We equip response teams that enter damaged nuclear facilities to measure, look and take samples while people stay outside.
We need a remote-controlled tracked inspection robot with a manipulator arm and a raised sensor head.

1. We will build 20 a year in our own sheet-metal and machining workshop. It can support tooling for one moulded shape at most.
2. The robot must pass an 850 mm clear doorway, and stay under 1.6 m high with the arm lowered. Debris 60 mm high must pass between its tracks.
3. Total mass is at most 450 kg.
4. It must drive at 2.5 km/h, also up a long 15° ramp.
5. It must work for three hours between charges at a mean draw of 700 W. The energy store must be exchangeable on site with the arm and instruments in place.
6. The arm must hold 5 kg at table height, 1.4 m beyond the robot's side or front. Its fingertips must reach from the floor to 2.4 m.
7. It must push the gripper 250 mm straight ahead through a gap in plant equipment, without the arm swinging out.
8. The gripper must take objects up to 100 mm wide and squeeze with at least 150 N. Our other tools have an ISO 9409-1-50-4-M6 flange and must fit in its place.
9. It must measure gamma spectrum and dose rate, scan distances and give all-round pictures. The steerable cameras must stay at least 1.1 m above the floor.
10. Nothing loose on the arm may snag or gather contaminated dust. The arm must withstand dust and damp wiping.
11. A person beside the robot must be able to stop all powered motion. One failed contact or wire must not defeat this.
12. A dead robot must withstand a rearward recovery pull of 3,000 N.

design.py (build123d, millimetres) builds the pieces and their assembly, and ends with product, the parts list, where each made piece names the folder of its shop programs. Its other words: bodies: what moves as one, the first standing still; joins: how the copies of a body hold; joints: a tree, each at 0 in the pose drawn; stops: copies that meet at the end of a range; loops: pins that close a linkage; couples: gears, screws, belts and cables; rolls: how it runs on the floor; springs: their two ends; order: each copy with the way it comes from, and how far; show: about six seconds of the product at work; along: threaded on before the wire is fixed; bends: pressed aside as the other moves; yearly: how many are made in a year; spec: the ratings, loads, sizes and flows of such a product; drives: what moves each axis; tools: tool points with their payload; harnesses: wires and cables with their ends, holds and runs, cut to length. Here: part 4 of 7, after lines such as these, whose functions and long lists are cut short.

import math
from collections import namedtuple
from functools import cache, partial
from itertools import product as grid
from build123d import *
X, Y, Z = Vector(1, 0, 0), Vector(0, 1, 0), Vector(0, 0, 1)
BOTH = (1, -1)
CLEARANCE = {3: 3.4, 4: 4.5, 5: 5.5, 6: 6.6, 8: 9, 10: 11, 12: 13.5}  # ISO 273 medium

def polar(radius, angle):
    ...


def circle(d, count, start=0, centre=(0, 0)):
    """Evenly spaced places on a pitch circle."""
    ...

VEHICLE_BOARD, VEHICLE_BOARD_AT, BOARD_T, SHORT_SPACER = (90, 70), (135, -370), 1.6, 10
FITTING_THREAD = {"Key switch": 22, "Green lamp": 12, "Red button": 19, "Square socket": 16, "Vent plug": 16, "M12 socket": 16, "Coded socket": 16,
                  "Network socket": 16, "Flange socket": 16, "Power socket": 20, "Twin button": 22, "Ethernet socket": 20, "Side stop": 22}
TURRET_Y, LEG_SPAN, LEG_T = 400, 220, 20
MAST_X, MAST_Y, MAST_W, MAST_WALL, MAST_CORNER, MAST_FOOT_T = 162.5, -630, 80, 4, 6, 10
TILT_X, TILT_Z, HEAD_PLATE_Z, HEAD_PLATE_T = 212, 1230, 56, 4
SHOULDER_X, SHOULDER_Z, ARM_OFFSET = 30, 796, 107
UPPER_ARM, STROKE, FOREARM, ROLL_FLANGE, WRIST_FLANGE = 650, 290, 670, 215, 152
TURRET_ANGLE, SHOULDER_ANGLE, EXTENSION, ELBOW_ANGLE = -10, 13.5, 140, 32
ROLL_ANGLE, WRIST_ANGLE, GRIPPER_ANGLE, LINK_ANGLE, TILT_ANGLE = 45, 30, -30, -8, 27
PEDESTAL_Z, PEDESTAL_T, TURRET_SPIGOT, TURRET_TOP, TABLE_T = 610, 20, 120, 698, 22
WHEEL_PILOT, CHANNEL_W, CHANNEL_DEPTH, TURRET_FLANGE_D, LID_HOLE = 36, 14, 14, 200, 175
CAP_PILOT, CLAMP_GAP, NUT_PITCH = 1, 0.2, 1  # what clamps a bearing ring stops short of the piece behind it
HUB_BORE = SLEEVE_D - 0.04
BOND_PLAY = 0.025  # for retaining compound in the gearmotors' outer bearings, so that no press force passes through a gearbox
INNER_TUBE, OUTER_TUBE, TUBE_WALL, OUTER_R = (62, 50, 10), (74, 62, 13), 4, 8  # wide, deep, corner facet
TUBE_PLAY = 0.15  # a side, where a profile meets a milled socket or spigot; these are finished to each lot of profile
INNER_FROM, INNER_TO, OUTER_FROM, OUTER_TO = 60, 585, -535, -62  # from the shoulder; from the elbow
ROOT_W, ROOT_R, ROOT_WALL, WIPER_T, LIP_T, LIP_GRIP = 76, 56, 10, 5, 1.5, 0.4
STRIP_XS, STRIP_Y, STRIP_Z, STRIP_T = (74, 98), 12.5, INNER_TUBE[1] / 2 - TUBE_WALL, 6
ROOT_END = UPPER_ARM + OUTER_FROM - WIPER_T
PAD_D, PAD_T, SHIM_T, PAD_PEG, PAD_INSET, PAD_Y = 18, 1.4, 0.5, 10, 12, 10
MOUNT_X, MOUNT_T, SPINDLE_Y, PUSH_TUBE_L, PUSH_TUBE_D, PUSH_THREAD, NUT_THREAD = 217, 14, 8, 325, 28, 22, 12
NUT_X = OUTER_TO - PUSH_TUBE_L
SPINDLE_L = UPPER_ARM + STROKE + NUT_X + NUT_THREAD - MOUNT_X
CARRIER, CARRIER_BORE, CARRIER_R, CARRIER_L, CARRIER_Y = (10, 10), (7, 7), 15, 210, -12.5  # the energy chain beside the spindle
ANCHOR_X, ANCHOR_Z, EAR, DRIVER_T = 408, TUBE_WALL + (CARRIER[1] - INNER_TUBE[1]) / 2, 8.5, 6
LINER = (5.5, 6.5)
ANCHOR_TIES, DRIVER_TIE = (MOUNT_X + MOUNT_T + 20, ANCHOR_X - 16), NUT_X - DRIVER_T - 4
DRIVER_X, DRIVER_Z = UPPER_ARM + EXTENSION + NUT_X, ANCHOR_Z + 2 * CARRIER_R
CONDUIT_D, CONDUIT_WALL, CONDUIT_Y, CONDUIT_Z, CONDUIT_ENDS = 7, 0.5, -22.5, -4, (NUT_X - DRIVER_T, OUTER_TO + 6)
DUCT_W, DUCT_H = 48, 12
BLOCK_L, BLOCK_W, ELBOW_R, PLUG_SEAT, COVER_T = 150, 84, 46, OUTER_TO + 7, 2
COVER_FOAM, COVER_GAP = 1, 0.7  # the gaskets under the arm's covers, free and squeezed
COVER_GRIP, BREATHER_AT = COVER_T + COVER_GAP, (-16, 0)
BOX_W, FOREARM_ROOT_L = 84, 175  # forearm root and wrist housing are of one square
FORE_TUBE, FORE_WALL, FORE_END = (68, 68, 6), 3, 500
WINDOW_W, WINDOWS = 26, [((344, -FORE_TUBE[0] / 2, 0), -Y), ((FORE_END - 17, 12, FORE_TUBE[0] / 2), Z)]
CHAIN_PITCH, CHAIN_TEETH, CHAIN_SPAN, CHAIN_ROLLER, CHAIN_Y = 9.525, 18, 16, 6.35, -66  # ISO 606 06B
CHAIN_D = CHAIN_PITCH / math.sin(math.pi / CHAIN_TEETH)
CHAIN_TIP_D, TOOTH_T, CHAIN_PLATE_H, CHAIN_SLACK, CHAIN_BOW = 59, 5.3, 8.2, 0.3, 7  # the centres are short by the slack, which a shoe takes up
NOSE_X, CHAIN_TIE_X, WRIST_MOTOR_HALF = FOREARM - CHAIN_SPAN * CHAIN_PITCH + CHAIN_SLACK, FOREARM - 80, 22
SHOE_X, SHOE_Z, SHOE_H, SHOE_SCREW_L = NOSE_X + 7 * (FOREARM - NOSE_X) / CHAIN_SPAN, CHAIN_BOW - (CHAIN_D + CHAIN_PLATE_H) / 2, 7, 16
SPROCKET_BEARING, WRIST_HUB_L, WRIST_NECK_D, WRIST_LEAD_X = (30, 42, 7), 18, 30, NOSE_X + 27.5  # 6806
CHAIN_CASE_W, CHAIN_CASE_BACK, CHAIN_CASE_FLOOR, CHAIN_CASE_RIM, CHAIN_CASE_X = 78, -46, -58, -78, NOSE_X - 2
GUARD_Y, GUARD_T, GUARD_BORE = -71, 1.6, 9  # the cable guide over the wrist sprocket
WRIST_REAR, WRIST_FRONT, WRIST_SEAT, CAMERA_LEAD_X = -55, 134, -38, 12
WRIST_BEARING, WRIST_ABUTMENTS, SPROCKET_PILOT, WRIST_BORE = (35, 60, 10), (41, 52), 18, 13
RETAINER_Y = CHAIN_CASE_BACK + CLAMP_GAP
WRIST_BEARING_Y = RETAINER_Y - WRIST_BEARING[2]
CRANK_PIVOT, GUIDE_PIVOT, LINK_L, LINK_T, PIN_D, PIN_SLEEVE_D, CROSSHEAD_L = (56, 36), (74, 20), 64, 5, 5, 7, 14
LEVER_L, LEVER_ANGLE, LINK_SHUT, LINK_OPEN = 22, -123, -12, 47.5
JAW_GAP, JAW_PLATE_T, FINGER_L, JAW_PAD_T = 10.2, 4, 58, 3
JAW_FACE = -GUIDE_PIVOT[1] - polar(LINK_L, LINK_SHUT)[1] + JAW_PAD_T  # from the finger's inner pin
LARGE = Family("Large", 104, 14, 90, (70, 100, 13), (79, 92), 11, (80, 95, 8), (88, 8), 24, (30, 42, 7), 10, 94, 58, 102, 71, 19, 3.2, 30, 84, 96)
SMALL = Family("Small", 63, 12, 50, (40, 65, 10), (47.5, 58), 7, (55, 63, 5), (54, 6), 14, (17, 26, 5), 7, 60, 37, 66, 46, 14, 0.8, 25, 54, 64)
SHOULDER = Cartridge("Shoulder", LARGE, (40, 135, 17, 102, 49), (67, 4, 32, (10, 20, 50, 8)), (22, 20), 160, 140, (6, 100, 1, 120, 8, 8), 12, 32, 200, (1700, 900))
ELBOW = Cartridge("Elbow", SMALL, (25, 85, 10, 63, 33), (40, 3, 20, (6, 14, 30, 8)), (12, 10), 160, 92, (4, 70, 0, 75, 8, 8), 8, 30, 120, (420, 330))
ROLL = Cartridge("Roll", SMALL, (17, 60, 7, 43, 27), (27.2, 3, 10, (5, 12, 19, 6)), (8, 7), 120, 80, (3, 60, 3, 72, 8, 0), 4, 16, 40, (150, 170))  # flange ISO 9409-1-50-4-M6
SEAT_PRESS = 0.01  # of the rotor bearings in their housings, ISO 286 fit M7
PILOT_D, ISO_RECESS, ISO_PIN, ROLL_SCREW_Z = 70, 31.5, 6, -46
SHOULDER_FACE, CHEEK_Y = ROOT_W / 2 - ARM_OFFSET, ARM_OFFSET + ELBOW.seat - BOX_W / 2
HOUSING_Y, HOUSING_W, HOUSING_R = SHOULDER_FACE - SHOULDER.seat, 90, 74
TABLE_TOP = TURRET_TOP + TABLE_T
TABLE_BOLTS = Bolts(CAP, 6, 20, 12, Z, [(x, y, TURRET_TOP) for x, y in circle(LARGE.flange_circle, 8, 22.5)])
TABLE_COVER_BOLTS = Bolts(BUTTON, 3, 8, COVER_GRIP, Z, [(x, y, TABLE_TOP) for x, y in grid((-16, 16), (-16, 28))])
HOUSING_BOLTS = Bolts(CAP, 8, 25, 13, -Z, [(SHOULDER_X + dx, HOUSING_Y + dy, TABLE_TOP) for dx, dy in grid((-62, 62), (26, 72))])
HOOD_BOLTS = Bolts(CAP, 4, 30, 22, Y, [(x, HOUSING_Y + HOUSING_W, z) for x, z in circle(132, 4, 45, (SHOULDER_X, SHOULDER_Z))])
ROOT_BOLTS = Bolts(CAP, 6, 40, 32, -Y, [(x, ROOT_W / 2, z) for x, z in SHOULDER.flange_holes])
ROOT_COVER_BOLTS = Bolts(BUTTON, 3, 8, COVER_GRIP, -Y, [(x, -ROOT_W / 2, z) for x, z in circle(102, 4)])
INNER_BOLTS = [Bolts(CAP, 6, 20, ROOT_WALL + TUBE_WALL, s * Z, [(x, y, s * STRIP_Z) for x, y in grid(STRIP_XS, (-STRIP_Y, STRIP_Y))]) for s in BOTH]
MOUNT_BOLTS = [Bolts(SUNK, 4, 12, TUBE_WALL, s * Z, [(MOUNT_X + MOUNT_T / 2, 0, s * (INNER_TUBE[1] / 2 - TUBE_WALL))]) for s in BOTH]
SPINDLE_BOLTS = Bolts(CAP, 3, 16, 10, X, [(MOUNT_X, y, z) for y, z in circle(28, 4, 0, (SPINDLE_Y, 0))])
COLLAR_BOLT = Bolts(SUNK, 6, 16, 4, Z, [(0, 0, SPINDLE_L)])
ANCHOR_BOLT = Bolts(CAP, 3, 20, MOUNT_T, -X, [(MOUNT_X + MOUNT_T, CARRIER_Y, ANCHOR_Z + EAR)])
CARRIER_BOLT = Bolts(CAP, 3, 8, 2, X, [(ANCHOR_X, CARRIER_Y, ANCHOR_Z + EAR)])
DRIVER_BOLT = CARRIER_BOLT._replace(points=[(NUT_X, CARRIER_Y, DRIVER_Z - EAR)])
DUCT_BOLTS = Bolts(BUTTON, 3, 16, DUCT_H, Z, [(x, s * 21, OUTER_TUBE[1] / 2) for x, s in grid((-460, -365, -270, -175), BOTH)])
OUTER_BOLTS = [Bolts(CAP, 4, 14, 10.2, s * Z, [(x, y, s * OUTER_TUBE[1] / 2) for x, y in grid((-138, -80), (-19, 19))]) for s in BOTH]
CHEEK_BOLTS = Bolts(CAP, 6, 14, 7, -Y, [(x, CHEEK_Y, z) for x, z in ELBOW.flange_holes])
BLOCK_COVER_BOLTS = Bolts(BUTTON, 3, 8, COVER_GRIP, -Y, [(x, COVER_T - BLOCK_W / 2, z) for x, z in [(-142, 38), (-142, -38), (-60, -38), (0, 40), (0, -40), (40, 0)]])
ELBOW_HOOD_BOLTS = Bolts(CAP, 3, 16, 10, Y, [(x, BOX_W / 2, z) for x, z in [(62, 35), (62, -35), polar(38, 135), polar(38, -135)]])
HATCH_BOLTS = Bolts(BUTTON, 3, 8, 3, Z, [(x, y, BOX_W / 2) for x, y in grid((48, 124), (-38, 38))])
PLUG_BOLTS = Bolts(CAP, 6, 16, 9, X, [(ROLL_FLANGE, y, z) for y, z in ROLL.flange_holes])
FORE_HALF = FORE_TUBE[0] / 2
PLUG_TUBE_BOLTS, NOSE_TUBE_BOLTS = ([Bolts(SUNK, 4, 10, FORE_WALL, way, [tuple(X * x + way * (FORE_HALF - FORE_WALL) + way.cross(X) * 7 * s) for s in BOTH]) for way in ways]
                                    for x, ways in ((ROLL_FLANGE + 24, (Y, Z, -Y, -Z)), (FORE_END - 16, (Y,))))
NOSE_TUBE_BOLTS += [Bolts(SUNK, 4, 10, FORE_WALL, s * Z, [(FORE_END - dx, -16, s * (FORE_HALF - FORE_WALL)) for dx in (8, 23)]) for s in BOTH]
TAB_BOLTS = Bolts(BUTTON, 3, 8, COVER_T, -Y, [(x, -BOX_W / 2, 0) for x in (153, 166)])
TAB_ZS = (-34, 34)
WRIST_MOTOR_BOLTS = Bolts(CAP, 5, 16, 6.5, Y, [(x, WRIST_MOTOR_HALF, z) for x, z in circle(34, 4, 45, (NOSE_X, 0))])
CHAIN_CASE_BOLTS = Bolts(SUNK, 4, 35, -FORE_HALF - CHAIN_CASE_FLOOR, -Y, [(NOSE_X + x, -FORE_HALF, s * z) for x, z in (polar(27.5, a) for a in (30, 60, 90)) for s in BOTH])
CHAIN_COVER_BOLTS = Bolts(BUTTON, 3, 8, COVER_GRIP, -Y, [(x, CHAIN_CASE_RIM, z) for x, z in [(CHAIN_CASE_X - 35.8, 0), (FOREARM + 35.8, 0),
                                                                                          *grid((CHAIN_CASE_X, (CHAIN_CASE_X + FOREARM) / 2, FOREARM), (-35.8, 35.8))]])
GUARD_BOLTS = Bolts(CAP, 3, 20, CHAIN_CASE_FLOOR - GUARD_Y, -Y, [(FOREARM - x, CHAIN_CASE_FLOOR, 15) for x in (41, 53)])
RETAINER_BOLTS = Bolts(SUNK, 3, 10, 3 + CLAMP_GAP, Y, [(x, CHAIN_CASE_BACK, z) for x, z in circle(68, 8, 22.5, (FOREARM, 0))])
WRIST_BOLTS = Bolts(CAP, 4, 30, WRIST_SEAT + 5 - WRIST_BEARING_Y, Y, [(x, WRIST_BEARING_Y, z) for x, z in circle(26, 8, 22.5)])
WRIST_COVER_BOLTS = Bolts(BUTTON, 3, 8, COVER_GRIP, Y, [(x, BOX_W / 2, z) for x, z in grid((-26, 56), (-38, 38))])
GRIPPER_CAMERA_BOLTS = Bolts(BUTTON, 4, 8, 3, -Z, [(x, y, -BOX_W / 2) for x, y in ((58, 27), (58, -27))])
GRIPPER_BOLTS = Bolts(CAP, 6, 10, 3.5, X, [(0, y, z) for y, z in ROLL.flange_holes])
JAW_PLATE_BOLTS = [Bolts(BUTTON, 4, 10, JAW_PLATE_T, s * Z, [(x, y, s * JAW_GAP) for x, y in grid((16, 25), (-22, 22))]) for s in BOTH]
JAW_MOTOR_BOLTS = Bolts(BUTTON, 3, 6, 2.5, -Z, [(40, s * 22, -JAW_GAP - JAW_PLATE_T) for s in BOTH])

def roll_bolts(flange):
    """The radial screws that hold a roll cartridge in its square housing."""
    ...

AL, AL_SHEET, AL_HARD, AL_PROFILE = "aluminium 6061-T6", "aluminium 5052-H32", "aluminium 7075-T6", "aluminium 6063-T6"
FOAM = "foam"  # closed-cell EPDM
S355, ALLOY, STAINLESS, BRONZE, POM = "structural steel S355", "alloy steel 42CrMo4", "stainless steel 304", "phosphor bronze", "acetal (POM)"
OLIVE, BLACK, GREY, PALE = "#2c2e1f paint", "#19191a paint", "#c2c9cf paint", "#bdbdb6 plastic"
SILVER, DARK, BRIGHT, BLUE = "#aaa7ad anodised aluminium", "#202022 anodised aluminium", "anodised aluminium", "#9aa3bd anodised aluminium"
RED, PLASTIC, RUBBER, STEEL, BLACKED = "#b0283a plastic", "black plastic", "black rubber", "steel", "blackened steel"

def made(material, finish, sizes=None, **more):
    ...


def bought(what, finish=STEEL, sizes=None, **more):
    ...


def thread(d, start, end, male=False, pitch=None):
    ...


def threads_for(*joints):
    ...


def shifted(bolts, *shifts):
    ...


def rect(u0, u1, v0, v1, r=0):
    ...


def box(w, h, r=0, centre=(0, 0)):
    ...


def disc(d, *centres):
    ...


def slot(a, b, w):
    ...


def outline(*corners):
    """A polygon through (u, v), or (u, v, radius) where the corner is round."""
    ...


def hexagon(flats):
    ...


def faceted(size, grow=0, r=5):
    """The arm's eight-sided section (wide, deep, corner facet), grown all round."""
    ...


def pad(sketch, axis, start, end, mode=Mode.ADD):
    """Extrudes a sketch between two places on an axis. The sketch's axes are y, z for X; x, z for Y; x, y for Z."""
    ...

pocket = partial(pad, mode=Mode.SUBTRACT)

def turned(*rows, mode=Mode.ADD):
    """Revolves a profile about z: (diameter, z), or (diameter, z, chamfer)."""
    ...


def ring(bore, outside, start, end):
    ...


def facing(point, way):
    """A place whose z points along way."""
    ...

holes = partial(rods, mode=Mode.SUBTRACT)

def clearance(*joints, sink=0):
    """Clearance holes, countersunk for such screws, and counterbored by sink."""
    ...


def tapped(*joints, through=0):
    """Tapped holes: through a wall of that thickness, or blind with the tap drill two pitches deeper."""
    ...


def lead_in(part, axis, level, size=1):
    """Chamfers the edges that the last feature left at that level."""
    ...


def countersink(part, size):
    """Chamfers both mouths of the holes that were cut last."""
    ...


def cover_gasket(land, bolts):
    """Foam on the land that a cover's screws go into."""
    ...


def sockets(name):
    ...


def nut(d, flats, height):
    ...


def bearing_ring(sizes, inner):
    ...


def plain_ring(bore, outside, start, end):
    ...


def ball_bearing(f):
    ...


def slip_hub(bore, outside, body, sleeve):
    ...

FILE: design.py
@made(AL, DARK)
def make_turret_table():
    left, right, back = SHOULDER_X - HOUSING_R - 12, SHOULDER_X + HOUSING_R, HOUSING_Y + HOUSING_W
    with BuildPart() as part:
        pad(outline((left, -56, 40), (56, -56, 30), (right, 20, 30), (right, back, 4), (left, back, 12)), Z, TURRET_TOP, TABLE_TOP)
        pocket(disc(PILOT_D), Z, TURRET_TOP, TURRET_TOP + 3.5)
        pocket(disc(22), Z, TURRET_TOP, TABLE_TOP)
        pocket(slot((0, 0), (0, back - 20), CHANNEL_W), Z, TABLE_TOP - CHANNEL_DEPTH, TABLE_TOP)  # cable channel
        clearance(TABLE_BOLTS, HOUSING_BOLTS, sink=12)
        tapped(TABLE_COVER_BOLTS)
    return part.part


def table_cover_outline():
    return rect(-24, 24, -24, HOUSING_Y - 0.5, 3)


@made(AL_SHEET, DARK)
def make_table_cover():
    with BuildPart() as part:
        pad(table_cover_outline(), Z, TABLE_TOP + COVER_GAP, TABLE_TOP + COVER_GRIP)
        clearance(TABLE_COVER_BOLTS)
    return part.part


@made(FOAM, RUBBER)
def make_table_gasket():
    return cover_gasket(table_cover_outline() - disc(22) - slot((0, 0), (0, HOUSING_Y - 17), CHANNEL_W), TABLE_COVER_BOLTS)


@bought("split cable entry block 14 x 14 x 20 for 6 to 7 mm, EPDM", RUBBER, material="rubber EPDM", grams=4)
def make_channel_seal():  # dams the cable channel under the joint of cover and shoulder housing, which both press on it, and grips the bus
    floor = TABLE_TOP - CHANNEL_DEPTH
    with BuildPart() as part:
        pad(rect(-CHANNEL_W / 2 - 0.2, CHANNEL_W / 2 + 0.2, floor, TABLE_TOP + 1.5), Y, HOUSING_Y - 10, HOUSING_Y + 10)
        pocket(disc(6.2, (0, floor + CHANNEL_DEPTH / 2)), Y, HOUSING_Y - 10, HOUSING_Y + 10)
    return part.part


def shoulder_arch():
    return disc(2 * HOUSING_R, (SHOULDER_X, SHOULDER_Z)) + rect(SHOULDER_X - HOUSING_R, SHOULDER_X + HOUSING_R, TABLE_TOP, SHOULDER_Z)


def across_link(j, x, y, z):
    """A cartridge's mounting screws, where they enter the link that it lies across."""
    return j.mount_bolts._replace(way=-Y, points=[(x + u, y, z + v) for u, v, _ in j.mount_bolts.points])


@made(AL, DARK)
def make_shoulder_housing():
    back = HOUSING_Y + HOUSING_W
    with BuildPart() as part:
        pad(shoulder_arch(), Y, HOUSING_Y, back)
        pocket(disc(LARGE.body_d, (SHOULDER_X, SHOULDER_Z)), Y, HOUSING_Y, back)
        pocket(disc(120, (SHOULDER_X, SHOULDER_Z)), Y, HOUSING_Y + 30, back)
        pocket(disc(18, (0, back - 20)), Z, TABLE_TOP, TABLE_TOP + 40)
        tapped(across_link(SHOULDER, SHOULDER_X, HOUSING_Y, SHOULDER_Z), HOUSING_BOLTS, HOOD_BOLTS)
    return part.part


@made(AL, SILVER)
def make_shoulder_hood():
    face = HOUSING_Y + HOUSING_W
    with BuildPart() as part:
        pad(shoulder_arch(), Y, face + COVER_GAP, face + 26)
        pocket(disc(120, (SHOULDER_X, SHOULDER_Z)), Y, face, face + 22)
        clearance(HOOD_BOLTS, sink=4)
    return part.part


@made(FOAM, RUBBER)
def make_shoulder_gasket():
    return cover_gasket(shoulder_arch() - disc(120, (SHOULDER_X, SHOULDER_Z)), HOOD_BOLTS)


# ================================================================ upper arm: inner half, origin on the shoulder
def pad_places(size, x, inward=0):
    """A place on each side of a tube and two on its top and bottom, with the way out of it."""
    return [(Vector(x, s * (size[0] / 2 - inward), 0), s * Y) for s in BOTH] + [(Vector(x, u * PAD_Y, s * (size[1] / 2 - inward)), s * Z) for u, s in grid(BOTH, BOTH)]


FRONT_PADS, REAR_PADS = pad_places(INNER_TUBE, INNER_TO - PAD_INSET), pad_places(OUTER_TUBE, OUTER_FROM + PAD_INSET, TUBE_WALL)


@made(AL, SILVER)
def make_arm_root():
    half, neck = ROOT_W / 2, INNER_TUBE[1] / 2 + ROOT_WALL
    with BuildPart() as part:
        with BuildSketch(Plane.XZ) as side:
            Circle(ROOT_R)
            Rectangle(ROOT_END, 2 * neck, align=(Align.MIN, Align.CENTER))
            fillet(side.vertices().filter_by_position(Axis.X, 1, ROOT_R - 1), 12)
        extrude(amount=half, both=True)
        pocket(faceted(INNER_TUBE, TUBE_PLAY, 5 + TUBE_PLAY), X, INNER_FROM, ROOT_END)
        lead_in(part, Axis.X, ROOT_END)
        pocket(disc(PILOT_D), Y, half - 3.5, half)
        pocket(disc(68), Y, -half, half - 16)
        pocket(disc(22), Y, -half, half)
        pocket(disc(9, (-12, 0)), X, 30, INNER_FROM)  # cable way
        clearance(ROOT_BOLTS, sink=ROOT_W)
        clearance(*INNER_BOLTS)
        tapped(ROOT_COVER_BOLTS)
    return part.part


@made(AL_SHEET, SILVER)
def make_root_cover():  # the telescope breathes through the membrane of its vent plug
    with BuildPart() as part:
        pad(disc(2 * ROOT_R) - disc(FITTING_THREAD["Vent plug"] + 0.3, BREATHER_AT), Y, -ROOT_W / 2 - COVER_GRIP, -ROOT_W / 2 - COVER_GAP)
        clearance(ROOT_COVER_BOLTS)
    return part.part


@bought("gland lock nut M16 x 1.5", "nickel", grams=3, threads=[thread(16, (0, 0, 0), (0, 0, 3), pitch=1.5)])
def make_vent_nut():
    return nut(16, 19, 3)


@made(FOAM, RUBBER)
def make_root_gasket():
    return cover_gasket(disc(2 * ROOT_R) - disc(68), ROOT_COVER_BOLTS)


@made(AL_PROFILE, "#86888a anodised aluminium")
def make_inner_tube():
    with BuildPart() as part:
        pad(faceted(INNER_TUBE), X, INNER_FROM, INNER_TO)
        pocket(faceted(INNER_TUBE, -TUBE_WALL, 2), X, INNER_FROM, INNER_TO)
        for point, way in FRONT_PADS:
            holes([point], -way, PAD_PEG, TUBE_WALL)
        clearance(*INNER_BOLTS, *MOUNT_BOLTS)
    return part.part


@made(S355, "zinc steel")
def make_nut_strip():  # clamps the inner tube's wall to the arm root
    with BuildPart() as part:
        pad(rect(STRIP_XS[0] - 8, STRIP_XS[1] + 8, -5.75, 5.75, 2), Z, -STRIP_T / 2, STRIP_T / 2)
        pocket(disc(6, *[(x, 0) for x in STRIP_XS]), Z, -STRIP_T / 2, STRIP_T / 2)  # M6
    return part.part


@made(POM, "white plastic")
def make_slide_pad():  # runs dry on the anodised tube, which so holds no dust
    with BuildPart() as part:
        turned((0, -3.5), (PAD_PEG + 0.12, -3.5, 0.4), (PAD_PEG + 0.12, 0), (PAD_D, 0), (PAD_D, PAD_T, 0.5), (0, PAD_T))
    return part.part


@bought("shim ring DIN 988 10 x 16, 0.1 to 1 thick", grams=0.5)
def make_pad_shim():  # picked for each pair of tubes to leave 0.1 of play a side, and a thicker one as the pad wears
    return plain_ring(PAD_PEG + 0.15, 16, -SHIM_T, 0)


@made(AL, "aluminium")
def make_spindle_mount():
    front = MOUNT_X + MOUNT_T
    with BuildPart() as part:
        pad(faceted(INNER_TUBE, -TUBE_WALL - TUBE_PLAY, 2), X, MOUNT_X, front)
        lead_in(part, Axis.X, MOUNT_X)
        pocket(disc(18, (SPINDLE_Y, 0)), X, MOUNT_X, front)
        pocket(slot((CARRIER_Y, ANCHOR_Z), (CARRIER_Y, ANCHOR_Z - 10), 7), X, MOUNT_X, front)  # the bus's way
        clearance(SPINDLE_BOLTS, sink=4)
        clearance(ANCHOR_BOLT)
        tapped(*MOUNT_BOLTS)
    return part.part


@made(AL, "aluminium")
def make_chain_anchor():  # lies on the tube's floor, and leads the bus to the energy chain's fixed end
    side, ends = CARRIER_Y - CARRIER[0] / 2, (MOUNT_X + MOUNT_T, ANCHOR_X)
    bridge, low, high = CARRIER_Y + 2.5, ANCHOR_Z - 10, ANCHOR_Z + 7
    with BuildPart() as part:
        pad(rect(side, side + CARRIER[0], ANCHOR_Z - CARRIER[1] / 2 + TUBE_PLAY, ANCHOR_Z + EAR + 3.5), X, *ends)
        pocket(rect(side, bridge, ANCHOR_Z - 2.5, ANCHOR_Z + 2.5), X, *ends)
        for x in ANCHOR_TIES:  # a window above and below leaves a bridge for a cable tie
            pocket(rect(x - 5, x + 5, low, high, 2), Y, side, bridge)
            pocket(rect(x - 5, x + 5, ANCHOR_Z + 2.5, high, 2) + rect(x - 5, x + 5, low, ANCHOR_Z - 2.5, 2), Y, bridge, side + CARRIER[0])
        tapped(ANCHOR_BOLT, CARRIER_BOLT)
    return part.part


@bought("energy chain, 7 x 7 inside, bend radius 15, 21 links of 10 with end flanges, PA", PLASTIC, material="PA6", grams=14, flexible=True)
def make_energy_chain():
    bend = (CARRIER_L - math.pi * CARRIER_R + ANCHOR_X + DRIVER_X) / 2

    def links(wide, high, mode):
        turn = (disc(2 * CARRIER_R + high) - disc(2 * CARRIER_R - high)) & rect(0, 30, -30, 30)
        runs = [rect(x, bend, z - high / 2, z + high / 2) for x, z in ((ANCHOR_X, ANCHOR_Z), (DRIVER_X, DRIVER_Z))]
        pad(Pos(bend, ANCHOR_Z + CARRIER_R) * turn + runs, Y, CARRIER_Y - wide / 2, CARRIER_Y + wide / 2, mode)

    with BuildPart() as part:
        links(*CARRIER, Mode.ADD)
        links(*CARRIER_BORE, Mode.SUBTRACT)
        for start, z in ((ANCHOR_X, ANCHOR_Z), (DRIVER_X, DRIVER_Z)):  # the gaps between the crossbars
            for x in range(round(start) + 10, round(bend) - 3, 10):
                pocket(box(5, CARRIER_BORE[0], centre=(x, CARRIER_Y)), Z, z - CARRIER[1] / 2, z + CARRIER[1] / 2)
        for bolt in (CARRIER_BOLT, shifted(DRIVER_BOLT, X * (DRIVER_X - NUT_X))):
            x, y, z = bolt.points[0]
            pad(box(CARRIER[0], 7.2, centre=(y, z)), X, x, x + bolt.grip)
            clearance(bolt)
    return part.part


SPINDLE_DRIVE = "lead screw actuator: servo gearmotor 24 V 60 W 7:1 with CAN drive, encoder, brake, thrust bearings, screw Tr16x4 and bronze nut"


@bought(SPINDLE_DRIVE, BLACK, grams=560, threads=threads_for(SPINDLE_BOLTS))
def make_telescope_gearmotor():
    axis = (SPINDLE_Y, 0)
    with BuildPart() as part:
        pad(disc(32, axis), X, MOUNT_X - 110, MOUNT_X)
        pad(disc(36, axis), X, MOUNT_X - 45, MOUNT_X)
        pocket(disc(16.1, axis), X, MOUNT_X - 20, MOUNT_X)
        tapped(SPINDLE_BOLTS)
        sockets("Telescope gearmotor")
    return part.part


@bought(SPINDLE_DRIVE, grams=440, threads=threads_for(COLLAR_BOLT))
def make_telescope_spindle():  # greased
    with BuildPart() as part:
        turned((0, -19.8), (16, -19.8), (16, SPINDLE_L, 1), (0, SPINDLE_L))
        tapped(COLLAR_BOLT)
    return part.part


@made(BRONZE, "bronze")
def make_spindle_collar():  # the outer stop; it steadies the spindle's tip in the push tube
    d, top = PUSH_TUBE_D - 2 * TUBE_WALL - 0.6, SPINDLE_L + COLLAR_BOLT.grip
    with BuildPart() as part:
        turned((0, SPINDLE_L), (d, SPINDLE_L, 0.3), (d, top, 0.8), (0, top))
        clearance(COLLAR_BOLT)
    return part.part


@bought(SPINDLE_DRIVE, "bronze", grams=115, threads=[thread(PUSH_THREAD, (0, 0, 0), (0, 0, NUT_THREAD), male=True, pitch=1.5)])
def make_telescope_nut():
    back = -DRIVER_T - 24
    with BuildPart() as part:
        turned((16.1, back), (PUSH_TUBE_D, back, 1), (PUSH_TUBE_D, -DRIVER_T), (PUSH_THREAD, -DRIVER_T), (PUSH_THREAD, NUT_THREAD, 1), (16.1, NUT_THREAD))
    return part.part


@made(AL, "aluminium")
def make_push_tube():
    with BuildPart() as part:
        ring(PUSH_TUBE_D - 8, PUSH_TUBE_D, 0, PUSH_TUBE_L)
        for z, way in ((0, Z), (PUSH_TUBE_L, -Z)):
            holes([(0, 0, z)], way, PUSH_THREAD, 15)  # M22 x 1.5
            holes([(0, 0, z)], way, PUSH_THREAD - 1.5, 18)
    return part.part


@bought("screw plug DIN 908 M22 x 1.5, thread lock", "zinc steel", grams=48, threads=[thread(PUSH_THREAD, (0, 0, 0), (0, 0, -14), male=True, pitch=1.5)])
def make_push_tube_plug():
    with BuildPart() as part:
        turned((0, -14), (PUSH_THREAD, -14, 1), (PUSH_THREAD, 0), (27, 0), (27, 4, 0.5), (0, 4))
        pocket(outline(*circle(11.5, 6)), Z, -3, 4)
    return part.part


# ================================================================ upper arm: outer half, origin on the elbow
@made(AL, "aluminium")
def make_cable_driver():  # clamped between nut and push tube; carries the energy chain's moving end, a tongue for the bus's tie, and the conduit
    faces, axis = (NUT_X - DRIVER_T, NUT_X), (SPINDLE_Y, 0)
    with BuildPart() as part:
        pad(outline((-25, CONDUIT_Z - 7, 1), (-20, CONDUIT_Z - 7, 1), (-18, CONDUIT_Z - 4), (-18, -3), (-6, -3), (SPINDLE_Y, 0), (SPINDLE_Y, 15), (-6, 19.5, 3), (-18, 19.5, 3), (-25, 12, 3))
            + disc(30, axis), X, *faces)
        pad(box(6, 3, centre=(CARRIER_Y, DRIVER_Z - 4.8)), X, DRIVER_TIE - 4, faces[0])
        pocket(disc(PUSH_THREAD + 0.5, axis) + disc(LINER[1], (CARRIER_Y, DRIVER_Z)) + slot((CONDUIT_Y, CONDUIT_Z), (CONDUIT_Y - 10, CONDUIT_Z), CONDUIT_D + 0.1), X, *faces)
        tapped(DRIVER_BOLT, through=DRIVER_T)
    return part.part


@bought("cable sleeve 5.5 x 6.5 x 6, PA6", PLASTIC, material="PA6")
def make_cable_bush():  # lines the bus's hole in the cable driver
    return plain_ring(*LINER, -DRIVER_T, 0)


@made(AL_PROFILE, "aluminium")
def make_cable_conduit():  # leads the bus from the energy chain to the elbow
    with BuildPart() as part:
        pad(disc(CONDUIT_D, (CONDUIT_Y, CONDUIT_Z)) - disc(CONDUIT_D - 2 * CONDUIT_WALL, (CONDUIT_Y, CONDUIT_Z)), X, *CONDUIT_ENDS)
    return part.part


def outer_section():
    return faceted(OUTER_TUBE, r=OUTER_R) - faceted(OUTER_TUBE, -TUBE_WALL, OUTER_R - TUBE_WALL)


@made(AL_PROFILE, SILVER)
def make_outer_tube():
    with BuildPart() as part:
        pad(outer_section(), X, OUTER_FROM, OUTER_TO)
        for point, way in REAR_PADS:
            holes([point], way, PAD_PEG, TUBE_WALL)
        tapped(*OUTER_BOLTS, DUCT_BOLTS, through=TUBE_WALL + 1)
    return part.part


@made("ASA", "#9c9a9e plastic")
def make_wiper_collar():  # clamps the lip to the outer tube's end, and leaves it room to bend
    with BuildPart() as part:
        pad(faceted(OUTER_TUBE, 2, OUTER_R + 2), X, OUTER_FROM - WIPER_T, OUTER_FROM + 5)
        pocket(faceted(OUTER_TUBE, 0.1, OUTER_R + 0.1), X, OUTER_FROM - LIP_T + 0.2, OUTER_FROM + 5)
        pocket(faceted(INNER_TUBE, 2, 7), X, OUTER_FROM - WIPER_T, OUTER_FROM)
    return part.part


@made("rubber NBR", RUBBER)
def make_wiper_lip():  # bears on the inner tube all round
    with BuildPart() as part:
        pad(faceted(OUTER_TUBE, r=OUTER_R) - faceted(INNER_TUBE, -LIP_GRIP, 5 - LIP_GRIP), X, OUTER_FROM - LIP_T, OUTER_FROM)
    return part.part


@made(AL, "#c6c3cc anodised aluminium")
def make_cable_duct():  # for the leads of tools
    foot = OUTER_TUBE[1] / 2
    with BuildPart() as part:
        pad(rect(OUTER_FROM + 5.5, -BLOCK_L, -DUCT_W / 2, DUCT_W / 2, 2), Z, foot, foot + DUCT_H)
        pocket(rect(OUTER_FROM + 8, 20 - BLOCK_L, -18, 18, 8), Z, foot, foot + DUCT_H - 2)
        clearance(DUCT_BOLTS)
    return part.part


def elbow_outline():
    return disc(2 * ELBOW_R) + rect(-BLOCK_L, 0, -ELBOW_R, ELBOW_R)


def elbow_room():
    """The bus's way, from the conduit to the axis."""
    return disc(66) + slot((CONDUIT_ENDS[1] + 10, CONDUIT_Z / 2), (0, CONDUIT_Z / 2), 24)


@made(AL, SILVER)
def make_elbow_block():
    face, floor, mouth = COVER_T - BLOCK_W / 2, CHEEK_Y - CHEEK_BOLTS.grip, CONDUIT_ENDS[1]
    with BuildPart() as part:
        pad(elbow_outline(), Y, face, BLOCK_W / 2)
        pocket(rect(-ELBOW_R - 1.5, 100, -ELBOW_R - 12, ELBOW_R + 12, ELBOW_R), Y, CHEEK_Y, BLOCK_W / 2)  # room for the gear housing
        pad(disc(ISO_RECESS - 0.04), Y, CHEEK_Y, CHEEK_Y + 3)
        pocket(faceted(OUTER_TUBE, TUBE_PLAY, OUTER_R + TUBE_PLAY), X, -BLOCK_L, OUTER_TO)
        lead_in(part, Axis.X, -BLOCK_L)
        pocket(disc(PUSH_THREAD + 0.5, (SPINDLE_Y, 0)), X, OUTER_TO, -ELBOW_R)
        pocket(disc(28, (SPINDLE_Y, 0)), X, PLUG_SEAT, -ELBOW_R)
        pocket(elbow_room(), Y, face, floor)
        pocket(slot((mouth + 6, CONDUIT_Z), (mouth + 10, CONDUIT_Z), 12), Y, face, CHEEK_Y - 2)
        pocket(disc(CONDUIT_D + 0.2, (CONDUIT_Y, CONDUIT_Z)), X, OUTER_TO, mouth + 6)
        pocket(disc(14), Y, face, CHEEK_Y + 3)
        clearance(CHEEK_BOLTS)
        clearance(*OUTER_BOLTS, sink=6)
        tapped(BLOCK_COVER_BOLTS)
    return part.part


@made(AL_SHEET, SILVER)
def make_elbow_cover():
    with BuildPart() as part:
        pad(elbow_outline(), Y, -BLOCK_W / 2 - COVER_GAP, COVER_T - BLOCK_W / 2 - COVER_GAP)
        clearance(BLOCK_COVER_BOLTS)
    return part.part


@made(FOAM, RUBBER)
def make_elbow_gasket():
    return cover_gasket(elbow_outline() - elbow_room(), BLOCK_COVER_BOLTS)


# ================================================================ forearm, origin on the elbow
def roll_seat(flange, mouth, floor):
    """The stepped bore that takes a roll cartridge."""
    pocket(disc(ROLL.od + 0.06), X, flange + ROLL.seat, mouth)
    pocket(disc(SMALL.body_d + 1), X, floor, mouth)
    for b in roll_bolts(flange):
        holes([Vector(b.points[0]) - b.way], b.way, CLEARANCE[b.size], b.grip + 1)


def root_outline(length):
    return disc(BOX_W) + rect(0, length, -BOX_W / 2, BOX_W / 2)


@made(AL, SILVER)
def make_forearm_root():
    half = BOX_W / 2
    with BuildPart() as part:
        pad(root_outline(FOREARM_ROOT_L), Y, -half, half)
        pocket(disc(SMALL.body_d), Y, -half, half)
        pocket(disc(SMALL.body_d + 3), Y, -12, half)
        pocket(rect(44, 128, -34, 34, 10), Z, -35, half)
        pocket(rect(0, 58, -12, 12, 6), Y, 16, half)
        roll_seat(ROLL_FLANGE, FOREARM_ROOT_L, 118)
        tapped(across_link(ELBOW, 0, -half, 0), HATCH_BOLTS)
        tapped(ELBOW_HOOD_BOLTS, shifted(TAB_BOLTS, *[Z * z for z in TAB_ZS]))
    return part.part


@made(AL, SILVER)
def make_elbow_hood():
    face = BOX_W / 2
    with BuildPart() as part:
        pad(root_outline(68), Y, face + COVER_GAP, face + 14)
        pocket(disc(SMALL.body_d), Y, face, face + 11.5)
        pocket(rect(0, 58, -12, 12, 6), Y, face, face + 11.5)
        clearance(ELBOW_HOOD_BOLTS, sink=4)
    return part.part


@made(FOAM, RUBBER)
def make_hood_gasket():
    return cover_gasket(root_outline(68) - disc(SMALL.body_d + 3) - rect(0, 58, -12, 12, 6), ELBOW_HOOD_BOLTS)


@made(AL, SILVER)
def make_forearm_hatch():
    face = BOX_W / 2
    with BuildPart() as part:
        pad(rect(38, 134, -face, face, 4), Z, face + COVER_GAP, face + HATCH_BOLTS.grip)
        pad(rect(66, 126, -28, 28, 8), Z, face + COVER_GAP, face + 10)
        pocket(rect(70, 122, -24, 24, 6), Z, face, face + 7)
        clearance(HATCH_BOLTS)
    return part.part


@made(FOAM, RUBBER)
def make_forearm_gasket():
    return cover_gasket(rect(38, 134, -BOX_W / 2, BOX_W / 2, 4) - rect(44, 128, -34, 34, 10), HATCH_BOLTS)


@made(AL_SHEET, SILVER)
def make_forearm_tab():
    with BuildPart() as part:
        pad(rect(147, FOREARM_ROOT_L - 1, -5, 5, 2), Y, -BOX_W / 2 - COVER_T, -BOX_W / 2)
        clearance(TAB_BOLTS)
    return part.part


@bought("ISO2338 6x12")
def make_flange_dowel():
    with BuildPart() as part:
        turned((0, 0), (ISO_PIN, 0, 0.4), (ISO_PIN, 12, 0.4), (0, 12))
    return part.part


def iso_flange(face):
    """Pilot, dowel hole and cable way of a piece on a flange ISO 9409-1-50-4-M6."""
    pad(disc(ISO_RECESS - 0.04), X, face - 3, face)
    pocket(disc(ISO_PIN + 0.1, (SMALL.flange_circle / 2, 0)), X, face, face + 7)
    pocket(disc(14), X, face - 3, face + 40)


@made(AL, SILVER)
def make_forearm_plug():
    with BuildPart() as part:
        pad(faceted(FORE_TUBE, r=3), X, ROLL_FLANGE, ROLL_FLANGE + 3)
        pad(faceted(FORE_TUBE, -FORE_WALL - TUBE_PLAY, 2), X, ROLL_FLANGE + 3, ROLL_FLANGE + 36)
        lead_in(part, Axis.X, ROLL_FLANGE + 36)
        iso_flange(ROLL_FLANGE)
        pocket(disc(34), X, ROLL_FLANGE + 9, ROLL_FLANGE + 36)
        clearance(PLUG_BOLTS, sink=30)
        tapped(*PLUG_TUBE_BOLTS)
    return part.part


@made(AL_PROFILE, "#bdbac2 anodised aluminium")
def make_forearm_tube():
    with BuildPart() as part:
        pad(faceted(FORE_TUBE, r=3), X, ROLL_FLANGE + 3, FORE_END)
        pocket(faceted(FORE_TUBE, -FORE_WALL, 2), X, ROLL_FLANGE + 3, FORE_END)
        for place in WINDOWS:
            extrude(facing(*place) * box(WINDOW_W, WINDOW_W, 3.2), amount=-FORE_WALL, mode=Mode.SUBTRACT)
        clearance(*PLUG_TUBE_BOLTS, *NOSE_TUBE_BOLTS)
    return part.part


@made("acrylic", "#2e3030 plastic")
def make_forearm_window():
    with BuildPart() as part:
        pad(box(WINDOW_W - 0.2, WINDOW_W - 0.2, 3.1), Z, -FORE_WALL, 0)
    return part.part


@made(AL, "#bdbac2 anodised aluminium")
def make_forearm_nose():
    with BuildPart() as part:
        pad(disc(2 * FORE_HALF, (NOSE_X, 0)), Y, -FORE_HALF, FORE_HALF)
        pocket(rect(0, FORE_END, -FORE_HALF, FORE_HALF), Y, -FORE_HALF, FORE_HALF)
        pad(rect(FORE_END, NOSE_X, -FORE_HALF, FORE_HALF), Y, -FORE_HALF, FORE_HALF)
        pad(faceted(FORE_TUBE, -FORE_WALL - TUBE_PLAY, 2), X, FORE_END - 30, FORE_END)
        lead_in(part, Axis.X, FORE_END - 30)
        pocket(slot((FORE_END - 60, 0), (NOSE_X, 0), 2 * WRIST_MOTOR_HALF + 0.2), Y, -FORE_HALF, WRIST_MOTOR_HALF)  # its walls key the gearhead's flats
        pocket(slot((FORE_END - 60, 0), (NOSE_X, 0), 2 * WRIST_MOTOR_HALF + 2) + slot((NOSE_X, 0), (WRIST_LEAD_X - 4, 0), 16), Y, -FORE_HALF, -WRIST_MOTOR_HALF)  # the bus's way
        clearance(WRIST_MOTOR_BOLTS, sink=6)
        tapped(CHAIN_CASE_BOLTS)
        tapped(*NOSE_TUBE_BOLTS, through=9)
    return part.part


@bought(f"ISO4026 M6x{SHOE_SCREW_L}", BLACKED)
def make_chain_tension_screw():  # sets the shoe against the chain
    with BuildPart() as part:
        turned((0, -SHOE_SCREW_L), (6, -SHOE_SCREW_L, 0.6), (6, 0), (0, 0))
        pocket(hexagon(3), Z, -3.5, 0)
    return part.part

@made(POM, "white plastic")
def make_chain_shoe():  # sits on the tension screw's end, between floor and cover
    foot, ends = SHOE_Z - SHOE_H, [(SHOE_X + s * 18, SHOE_Z - 18 * CHAIN_BOW / abs(x - SHOE_X)) for s, x in zip(BOTH, (FOREARM, NOSE_X))]
    with BuildPart() as part:
        pad(outline((ends[1][0], foot, 1), (ends[0][0], foot, 1), (*ends[0], 3), (SHOE_X, SHOE_Z, 10), (*ends[1], 3)), Y, CHAIN_CASE_RIM, CHAIN_CASE_FLOOR)
        holes([(SHOE_X, CHAIN_Y, foot)], Z, 6.1, 3)
    return part.part


@bought(ball_bearing(LARGE), grams=10)
def make_sprocket_bearing_inner():  # beside the driving sprocket: it takes the chain's pull into the chain housing
    return bearing_ring(SPROCKET_BEARING, True)


@bought(ball_bearing(LARGE), grams=16)
def make_sprocket_bearing_outer():
    return bearing_ring(SPROCKET_BEARING, False)


WRIST_MOTOR = "servo gearmotor 24 V 40 W, 32 N m at the output, planetary and hypoid gearbox 800:1, CAN drive, brake, encoder"


@bought(WRIST_MOTOR, BLACK, grams=820, threads=threads_for(WRIST_MOTOR_BOLTS))
def make_wrist_gearmotor():
    half, neck = WRIST_MOTOR_HALF, CHAIN_CASE_FLOOR + WRIST_HUB_L + 0.5
    with BuildPart() as part:
        pad(slot((NOSE_X - 12, 0), (NOSE_X, 0), 2 * half), Y, -half, half)
        pad(disc(WRIST_NECK_D - 0.02, (NOSE_X, 0)), Y, neck, -half)
        pad(disc(40), X, NOSE_X - 90, NOSE_X - 15)
        pad(disc(32), X, NOSE_X - 170, NOSE_X - 90)
        pocket(disc(16.1, (NOSE_X, 0)), Y, neck, 0)
        tapped(WRIST_MOTOR_BOLTS)
    return part.part


@bought(WRIST_MOTOR, grams=100)
def make_wrist_motor_shaft():
    with BuildPart() as part:
        turned((0, CHAIN_CASE_FLOOR + 0.2), (16, CHAIN_CASE_FLOOR + 0.2), (16, 10, 0.5), (0, 10))
        pad(rect(0, 10, -2.5, 2.5), Z, 2 - WRIST_HUB_L, 8)  # DIN 6885 key 5 x 5
    return part.part


@bought("slip hub, torque limiter 45 N m with tolerance rings, bore 16", grams=110)
def make_wrist_slip_hub():
    return slip_hub(16, SPROCKET_BEARING[0] - BOND_PLAY, WRIST_HUB_L, 11)


def sprocket_blank(driven):
    """z = 0 on the chain housing's floor. The driven sprocket's hub centres in the wrist shaft and clamps the bearing's inner ring."""
    near, far = (CHAIN_CASE_FLOOR - CHAIN_Y - s * TOOTH_T / 2 for s in BOTH)
    face, pilot, hub = CHAIN_CASE_FLOOR - WRIST_BEARING_Y, SPROCKET_PILOT + 0.02, WRIST_ABUTMENTS[0]
    with BuildPart() as part:
        if driven:
            turned((WRIST_BORE, face - 3), (pilot, face - 3, 0.5), (pilot, face), (hub, face), (hub, near), (CHAIN_TIP_D, near), (CHAIN_TIP_D, far), (WRIST_BORE, far, 2))
        else:
            turned((HUB_BORE, 0, 0.5), (33, 0), (33, near), (CHAIN_TIP_D, near), (CHAIN_TIP_D, far), (HUB_BORE, far))
    return part.part


def chain_wheel(driven):
    with BuildPart() as part:
        add(sprocket_blank(driven))
        with BuildSketch(Plane.XY.offset(CHAIN_CASE_FLOOR - CHAIN_Y)):
            with PolarLocations(CHAIN_D / 2, CHAIN_TEETH):
                Circle(CHAIN_ROLLER / 2 + 0.05)
                x, y = polar(CHAIN_ROLLER / 2 + 0.05, 115)
                dx, dy = polar(5, 25)
                Polygon((x, -y), (x + dx, -y - dy), (x + dx, y + dy), (x, y), align=None)
        extrude(amount=TOOTH_T / 2, both=True, mode=Mode.SUBTRACT)
        if driven:
            pocket(disc(4, *[(x, z) for x, _, z in WRIST_BOLTS.points]), Z, -5, 15)  # M4
    return part.part


@made(ALLOY, BLACKED)
def make_chain_sprocket():
    return chain_wheel(driven=False)


@made(ALLOY, BLACKED)
def make_wrist_sprocket():
    return chain_wheel(driven=True)


@bought("roller chain ISO 606 06B-1, 50 links", BLACKED, grams=195)
def make_wrist_chain():
    def loop(d):
        return disc(d, (NOSE_X, 0), (FOREARM, 0)) + outline((NOSE_X, -d / 2), (SHOE_X, CHAIN_BOW - d / 2), (FOREARM, -d / 2), (FOREARM, d / 2), (NOSE_X, d / 2))

    rollers = [(x + (FOREARM if x > 0 else NOSE_X), z) for x, z in circle(CHAIN_D, CHAIN_TEETH, 90) if abs(x) > 1]
    for x in (NOSE_X + k * (FOREARM - NOSE_X) / CHAIN_SPAN for k in range(CHAIN_SPAN + 1)):
        bow = CHAIN_BOW * min((x - NOSE_X) / (SHOE_X - NOSE_X), (FOREARM - x) / (FOREARM - SHOE_X))
        rollers += [(x, CHAIN_D / 2), (x, bow - CHAIN_D / 2)]
    with BuildPart() as part:
        for s in BOTH:
            pad(loop(CHAIN_D + CHAIN_PLATE_H) - loop(CHAIN_D - CHAIN_PLATE_H), Y, CHAIN_Y + s * 2.86, CHAIN_Y + s * 6.75)
        pad(disc(CHAIN_ROLLER, *rollers), Y, CHAIN_Y - 2.86, CHAIN_Y + 2.86)
    return part.part


@made("ASA", PLASTIC)
def make_cable_guide():  # stands still: it carries the bus over the wrist sprocket and lines the turning bore
    wrist, feet, under = (FOREARM, 0), [(x, z) for x, _, z in GUARD_BOLTS.points], GUARD_Y + GUARD_T
    with BuildPart() as part:
        pad(outline((FOREARM + 11, -11, 10), (FOREARM + 11, 11, 10), (feet[0][0], 19, 2), (feet[0][0], 11), (FOREARM - 32, 8, 2), (FOREARM - 32, -11, 3)), Y, GUARD_Y, under)
        pad(slot(*feet, 8), Y, GUARD_Y, CHAIN_CASE_FLOOR)
        with Locations(facing((FOREARM, under, 0), Y)):
            Cone(WRIST_BORE / 2 + 1.5, WRIST_BORE / 2 - 0.6, 2.1, align=(Align.CENTER, Align.CENTER, Align.MIN))
        pad(disc(WRIST_BORE - 1.2, wrist), Y, under, WRIST_SEAT + 3)
        pocket(disc(GUARD_BORE, wrist), Y, GUARD_Y, WRIST_SEAT + 3)
        lead_in(part, Axis.Y, GUARD_Y, 3)
        clearance(GUARD_BOLTS)
    return part.part


@made(AL, "#bdbac2 anodised aluminium")
def make_chain_housing():
    rear, motor, wrist = (CHAIN_CASE_X, 0), (NOSE_X, 0), (FOREARM, 0)
    with BuildPart() as part:
        pad(slot(rear, wrist, CHAIN_CASE_W), Y, CHAIN_CASE_RIM, CHAIN_CASE_BACK)
        pad(disc(2 * FORE_HALF, motor), Y, CHAIN_CASE_BACK, -FORE_HALF)
        pocket(slot(rear, wrist, CHAIN_CASE_W - 13), Y, CHAIN_CASE_RIM, CHAIN_CASE_FLOOR)
        pocket(disc(SPROCKET_BEARING[1] - SEAT_PRESS, motor), Y, CHAIN_CASE_FLOOR, CHAIN_CASE_FLOOR + SPROCKET_BEARING[2])
        lead_in(part, Axis.Y, CHAIN_CASE_FLOOR, 0.5)
        pocket(disc(SPROCKET_BEARING[1] - 4, motor), Y, CHAIN_CASE_FLOOR, CHAIN_CASE_FLOOR + WRIST_HUB_L + 0.5)
        pocket(disc(WRIST_NECK_D, motor), Y, CHAIN_CASE_FLOOR, -FORE_HALF)  # centres the gearmotor on the bearing
        pocket(disc(8.5, (WRIST_LEAD_X, 0)), Y, CHAIN_CASE_FLOOR, -FORE_HALF)
        pocket(slot((WRIST_LEAD_X + 2.5, 0), (FOREARM - 46, 0), 14), Y, CHAIN_CASE_FLOOR, CHAIN_CASE_BACK - 3)  # cable channel
        pocket(box(22, 32, 7, (CHAIN_TIE_X, 0)), Y, CHAIN_CASE_FLOOR, CHAIN_CASE_BACK - 3)  # room to thread the tie
        pocket(disc(WRIST_BEARING[1], wrist), Y, WRIST_BEARING_Y, CHAIN_CASE_BACK)
        lead_in(part, Axis.Y, CHAIN_CASE_BACK, 0.5)
        pocket(disc(WRIST_ABUTMENTS[1], wrist), Y, CHAIN_CASE_FLOOR, WRIST_BEARING_Y)
        clearance(CHAIN_CASE_BOLTS)
        tapped(CHAIN_COVER_BOLTS, RETAINER_BOLTS, GUARD_BOLTS)
        holes([(SHOE_X, CHAIN_Y, -CHAIN_CASE_W / 2)], Z, 6, 7)  # M6
    return part.part


@made(AL_SHEET, SILVER)
def make_chain_cover():
    with BuildPart() as part:
        pad(slot((CHAIN_CASE_X, 0), (FOREARM, 0), CHAIN_CASE_W), Y, CHAIN_CASE_RIM - COVER_GRIP, CHAIN_CASE_RIM - COVER_GAP)
        clearance(CHAIN_COVER_BOLTS)
    return part.part


@made(FOAM, RUBBER)
def make_chain_gasket():  # NBR, for the chain's grease
    ends = (CHAIN_CASE_X, 0), (FOREARM, 0)
    return cover_gasket(slot(*ends, CHAIN_CASE_W) - slot(*ends, CHAIN_CASE_W - 13), CHAIN_COVER_BOLTS)


@made(STAINLESS, "stainless steel")
def make_bearing_retainer():  # clamps the wrist bearing's outer ring
    with BuildPart() as part:
        pad(disc(CHAIN_CASE_W, (FOREARM, 0)) - disc(WRIST_ABUTMENTS[1], (FOREARM, 0)), Y, RETAINER_Y, CHAIN_CASE_BACK + RETAINER_BOLTS.grip)
        clearance(RETAINER_BOLTS)
    return part.part


WRIST_ROLLER = "crossed roller bearing {} x {} x {}".format(*WRIST_BEARING)


@bought(WRIST_ROLLER, grams=50)
def make_wrist_bearing_inner():
    return bearing_ring(WRIST_BEARING, True)


@bought(WRIST_ROLLER, grams=80)
def make_wrist_bearing_outer():
    return bearing_ring(WRIST_BEARING, False)


@bought("felt ring 40 x 52 x 2.5, oiled", "#8a867c plastic", material="felt", grams=0.8)
def make_wrist_seal():
    return plain_ring(WRIST_ABUTMENTS[0] - 1, WRIST_ABUTMENTS[1], 0.5, 3)


WRIST_ENCODER = "absolute magnetic ring encoder, 41 mm bore, sealed read head, 5 V"


@bought(WRIST_ENCODER, grams=6)
def make_wrist_encoder_ring():  # keeps the wrist's angle when the slip hub acts
    return plain_ring(WRIST_ABUTMENTS[0] + 0.04, 45, 1, 4)


@bought(WRIST_ENCODER, PLASTIC, grams=3)
def make_wrist_encoder_head():
    with BuildPart() as part:
        pad(rect(FOREARM - 36, FOREARM - 23, -10, 10, 1), Y, CHAIN_CASE_FLOOR - 4.5, CHAIN_CASE_FLOOR)
    return part.part


# ================================================================ wrist, origin on its pitch axis
@made(ALLOY, BLACKED)
def make_wrist_shaft():
    collar, seat, shoulder, end = WRIST_ABUTMENTS[0] - 0.04, WRIST_BEARING[0], WRIST_SEAT - RETAINER_Y, WRIST_SEAT - WRIST_BEARING_Y - CLAMP_GAP
    with BuildPart() as part:
        turned((WRIST_BORE, 0, 1), (collar, 0, 0.5), (collar, shoulder), (seat, shoulder), (seat, end, 0.5), (SPROCKET_PILOT, end, 0.3), (SPROCKET_PILOT, end - 3.5), (WRIST_BORE, end - 3.5))
        pocket(disc(CLEARANCE[4], *[(x, z) for x, _, z in WRIST_BOLTS.points]), Z, 0, end)
    return part.part


def wrist_outline(front):
    half = BOX_W / 2
    return outline((WRIST_REAR, -half, 28), (front, -half), (front, half), (WRIST_REAR, half, 28))


def wrist_room():
    return outline((WRIST_REAR + 4, -34, 24), (50, -34, 10), (50, 34, 10), (WRIST_REAR + 4, 34, 24))


@made(AL, SILVER)
def make_wrist_housing():
    half = BOX_W / 2
    with BuildPart() as part:
        pad(wrist_outline(WRIST_FRONT), Y, -half, half)
        pocket(wrist_room(), Y, WRIST_BEARING_Y + WRIST_BOLTS.grip, half)
        roll_seat(WRIST_FLANGE, WRIST_FRONT, 40)
        pocket(disc(WRIST_ABUTMENTS[0]), Y, -half, WRIST_SEAT)
        pocket(disc(16.5), Y, -half, 0)
        pocket(disc(12.5, (CAMERA_LEAD_X, 0)), Z, -half, -30)
        clearance(WRIST_BOLTS)
        tapped(WRIST_COVER_BOLTS)
        tapped(GRIPPER_CAMERA_BOLTS)
    return part.part


@made(AL_SHEET, SILVER)
def make_wrist_cover():
    with BuildPart() as part:
        pad(wrist_outline(64), Y, BOX_W / 2 + COVER_GAP, BOX_W / 2 + COVER_GRIP)
        clearance(WRIST_COVER_BOLTS)
    return part.part


@made(FOAM, RUBBER)
def make_wrist_gasket():
    return cover_gasket(wrist_outline(64) - wrist_room(), WRIST_COVER_BOLTS)


@bought("gripper camera with lamp, balanced video output, 24 V 3 W", "#4a4540 paint", grams=160)
def make_gripper_camera():  # sees the jaws when the gripper's endless roll has turned the grip motor aside
    face = -BOX_W / 2
    with BuildPart() as part:
        pad(outline((4, face), (92, face), (92, face - 3), (120, face - 3), (120, face - 36, 3), (92, face - 36, 6), (4, face - 5, 3)), Y, -21, 21)
        pad(box(14, 66, 3, (58, 0)), Z, face - GRIPPER_CAMERA_BOLTS.grip, face)
        pocket(disc(22, (0, face - 19)), X, 117, 120)
        clearance(GRIPPER_CAMERA_BOLTS)
        sockets("Gripper camera")
    return part.part


SLIP_RING = "capsule slip ring, 4 ways, 2 A"


@bought(SLIP_RING, PLASTIC, grams=12)
def make_slip_ring_stator():  # z = 0 on the board's top
    with BuildPart() as part:
        turned((8.1, -BOARD_T), (13.9, -BOARD_T), (13.9, 0), (20, 0), (20, 1.5), (13, 1.5), (13, 18), (0, 18), (0, 12), (8.1, 12))
    return part.part


@bought(SLIP_RING, "brass", grams=5)
def make_slip_ring_rotor():
    with BuildPart() as part:
        turned((0, -15), (ROLL.tube_bore - 0.04, -15, 0.5), (ROLL.tube_bore - 0.04, -3), (8, -3), (8, 11.8), (0, 11.8))
    return part.part


# ================================================================ gripper, origin on its flange
@made(AL, SILVER)
def make_gripper_base():
    with BuildPart() as part:
        pad(disc(SMALL.flange_d), X, 0, 10)
        for s in BOTH:
            pad(rect(s * 15, s * 29, -JAW_GAP, JAW_GAP), X, 10, 30)
        iso_flange(0)
        clearance(GRIPPER_BOLTS, sink=7)
        tapped(JAW_PLATE_BOLTS[0], through=2 * JAW_GAP)
    return part.part


def jaw_plate(part, side):
    half = [(10.5, 30, 2), (CRANK_PIVOT[0] + 3, CRANK_PIVOT[1] + 9, 8), (GUIDE_PIVOT[0] + 8, GUIDE_PIVOT[1] + 2, 6)]
    faces = side * JAW_GAP, side * (JAW_GAP + JAW_PLATE_T)
    pad(outline(*half, *[(x, -y, r) for x, y, r in half[::-1]]), Z, *faces)
    pocket(disc(PIN_D + 0.03, *[(x, s * y) for (x, y), s in grid((CRANK_PIVOT, GUIDE_PIVOT), BOTH)]), Z, *faces)
    countersink(part, 0.4)
    clearance(*JAW_PLATE_BOLTS)


@made(AL, BLUE)
def make_gripper_top_plate():
    with BuildPart() as part:
        jaw_plate(part, 1)
    return part.part


@made(AL, SILVER)
def make_gripper_bottom_plate():
    with BuildPart() as part:
        jaw_plate(part, -1)
        pocket(rect(0, 32, -12, 12, 2), Z, -JAW_GAP - JAW_PLATE_T, -JAW_GAP)  # its end takes the spindle's pull from the motor's neck
        tapped(JAW_MOTOR_BOLTS, through=JAW_PLATE_T)
    return part.part


JAW_MOTOR = "lead screw actuator: angle gearmotor 24 V 20 W with CAN drive, encoder and self-locking screw Tr8x1.5 with nut"


@bought(JAW_MOTOR, "#33322c paint", grams=190)
def make_grip_gearmotor():
    face = -JAW_GAP - JAW_PLATE_T
    with BuildPart() as part:
        pad(rect(22, 32, -11, 11, 2), Z, face, 9)
        pad(rect(11, 32, -11, 11, 2), Z, face, -9)
        pad(rect(11, 54, -17, 17, 4), Z, face - 30, face)
        pad(rect(11, 40, -17, 17, 4), Z, face - 38, face - 30)
        pad(box(10, 53, 3, (40, 0)), Z, face - JAW_MOTOR_BOLTS.grip, face)
        pocket(disc(8.1), X, 24, 32)
        clearance(JAW_MOTOR_BOLTS)
        sockets("Grip gearmotor")
    return part.part


@bought(JAW_MOTOR, grams=18)
def make_grip_spindle():
    with BuildPart() as part:
        turned((0, 24.2), (8, 24.2), (8, 70, 0.5), (0, 70))
    return part.part


@bought(JAW_MOTOR, "bronze", grams=10, threads=[thread(12, (0, 0, -6), (0, 0, 6), male=True, pitch=1)])
def make_grip_nut():
    with BuildPart() as part:
        turned((8.1, -6), (12, -6, 0.5), (12, 6), (16, 6), (16, 8), (8.1, 8))
    return part.part


def lever_pin(link_angle):
    """Where the crank's short lever holds its pin."""
    return Vector(CRANK_PIVOT) + Vector(polar(LEVER_L, link_angle + LEVER_ANGLE))


@made(BRONZE, "bronze")
def make_crosshead():
    with BuildPart() as part:
        pad(box(CROSSHEAD_L, 55, 2), Z, 0.1 - LINK_T, LINK_T - 0.1)
        pad(box(CROSSHEAD_L, 16), Z, 0.1 - JAW_GAP, JAW_GAP - 0.1)
        for s in BOTH:
            pocket(slot((0, s * 13.5), (0, s * 21), PIN_SLEEVE_D + 0.06), Z, -LINK_T, LINK_T)
        pocket(disc(12), X, -CROSSHEAD_L / 2, CROSSHEAD_L / 2)  # M12 x 1
    return part.part


def link_plate(*pins):
    with BuildPart() as part:
        for pin in pins:
            pad(slot((0, 0), pin, 10), Z, -LINK_T / 2, LINK_T / 2)
        pocket(disc(PIN_D - 0.02, (0, 0), *pins), Z, -LINK_T / 2, LINK_T / 2)
        countersink(part, 0.4)
    return part.part


@made(S355, BLACKED)
def make_crank_link():
    return link_plate((LINK_L, 0), polar(LEVER_L, LEVER_ANGLE))


@made(AL_HARD, SILVER)
def make_guide_link():
    return link_plate((LINK_L, 0))


def dowel(length):
    with BuildPart() as part:
        turned((0, 0), (PIN_D, 0, 0.4), (PIN_D, length, 0.4), (0, length))
    return part.part


@bought("ISO2338 5x28")
def make_pivot_pin():
    return dowel(28)


@bought("ISO2338 5x20")
def make_link_pin():
    return dowel(20)


@bought("spacer sleeve 5 x 7 x 10, hardened and ground", grams=1.5)
def make_pin_sleeve():  # the links are pressed home against it, so that finger and crosshead stay free
    return plain_ring(PIN_D + 0.02, PIN_SLEEVE_D, -LINK_T, LINK_T)


@made(AL_HARD, DARK)
def make_finger():  # origin on the guide link's pin
    outer = (CRANK_PIVOT[0] - GUIDE_PIVOT[0], CRANK_PIVOT[1] - GUIDE_PIVOT[1])
    with BuildPart() as part:
        pad(outline((-3, -5.5, 4), (9, -5.5), (12, JAW_FACE), (FINGER_L, JAW_FACE), (FINGER_L, 7, 3), (30, 15, 10), (outer[0] - 4, outer[1] + 7, 4), (outer[0] - 7, outer[1] - 2, 4)), Z, -12, 12)
        for s in BOTH:
            pocket(rect(-40, 8, -20, 40), Z, s * (LINK_T - 0.1), s * 12)
        pocket(disc(PIN_SLEEVE_D + 0.03, (0, 0), outer), Z, -LINK_T, LINK_T)
    return part.part


@made("rubber NBR", RUBBER)
def make_jaw_pad():
    with BuildPart() as part:
        pad(rect(14, FINGER_L, -12, 12, 2), Y, JAW_FACE - JAW_PAD_T, JAW_FACE)
    return part.part


WORLD = Location()
PEDESTAL = Pos(0, TURRET_Y, 0)
TURRET = PEDESTAL * Rot(0, 0, TURRET_ANGLE)
INNER_ARM = TURRET * Pos(SHOULDER_X, -ARM_OFFSET, SHOULDER_Z) * Rot(0, -SHOULDER_ANGLE, 0)
OUTER_ARM = INNER_ARM * Pos(UPPER_ARM + EXTENSION, 0, 0)
FORE_ROOT = OUTER_ARM * Pos(0, ARM_OFFSET, 0) * Rot(0, ELBOW_ANGLE, 0)
FORE = FORE_ROOT * Rot(ROLL_ANGLE, 0, 0)
WRIST = FORE * Pos(FOREARM, 0, 0) * Rot(0, WRIST_ANGLE, 0)
GRIPPER = WRIST * Pos(WRIST_FLANGE, 0, 0) * Rot(GRIPPER_ANGLE, 0, 0)
HEAD = Pos(TILT_X, MAST_Y, TILT_Z) * Rot(0, TILT_ANGLE, 0)
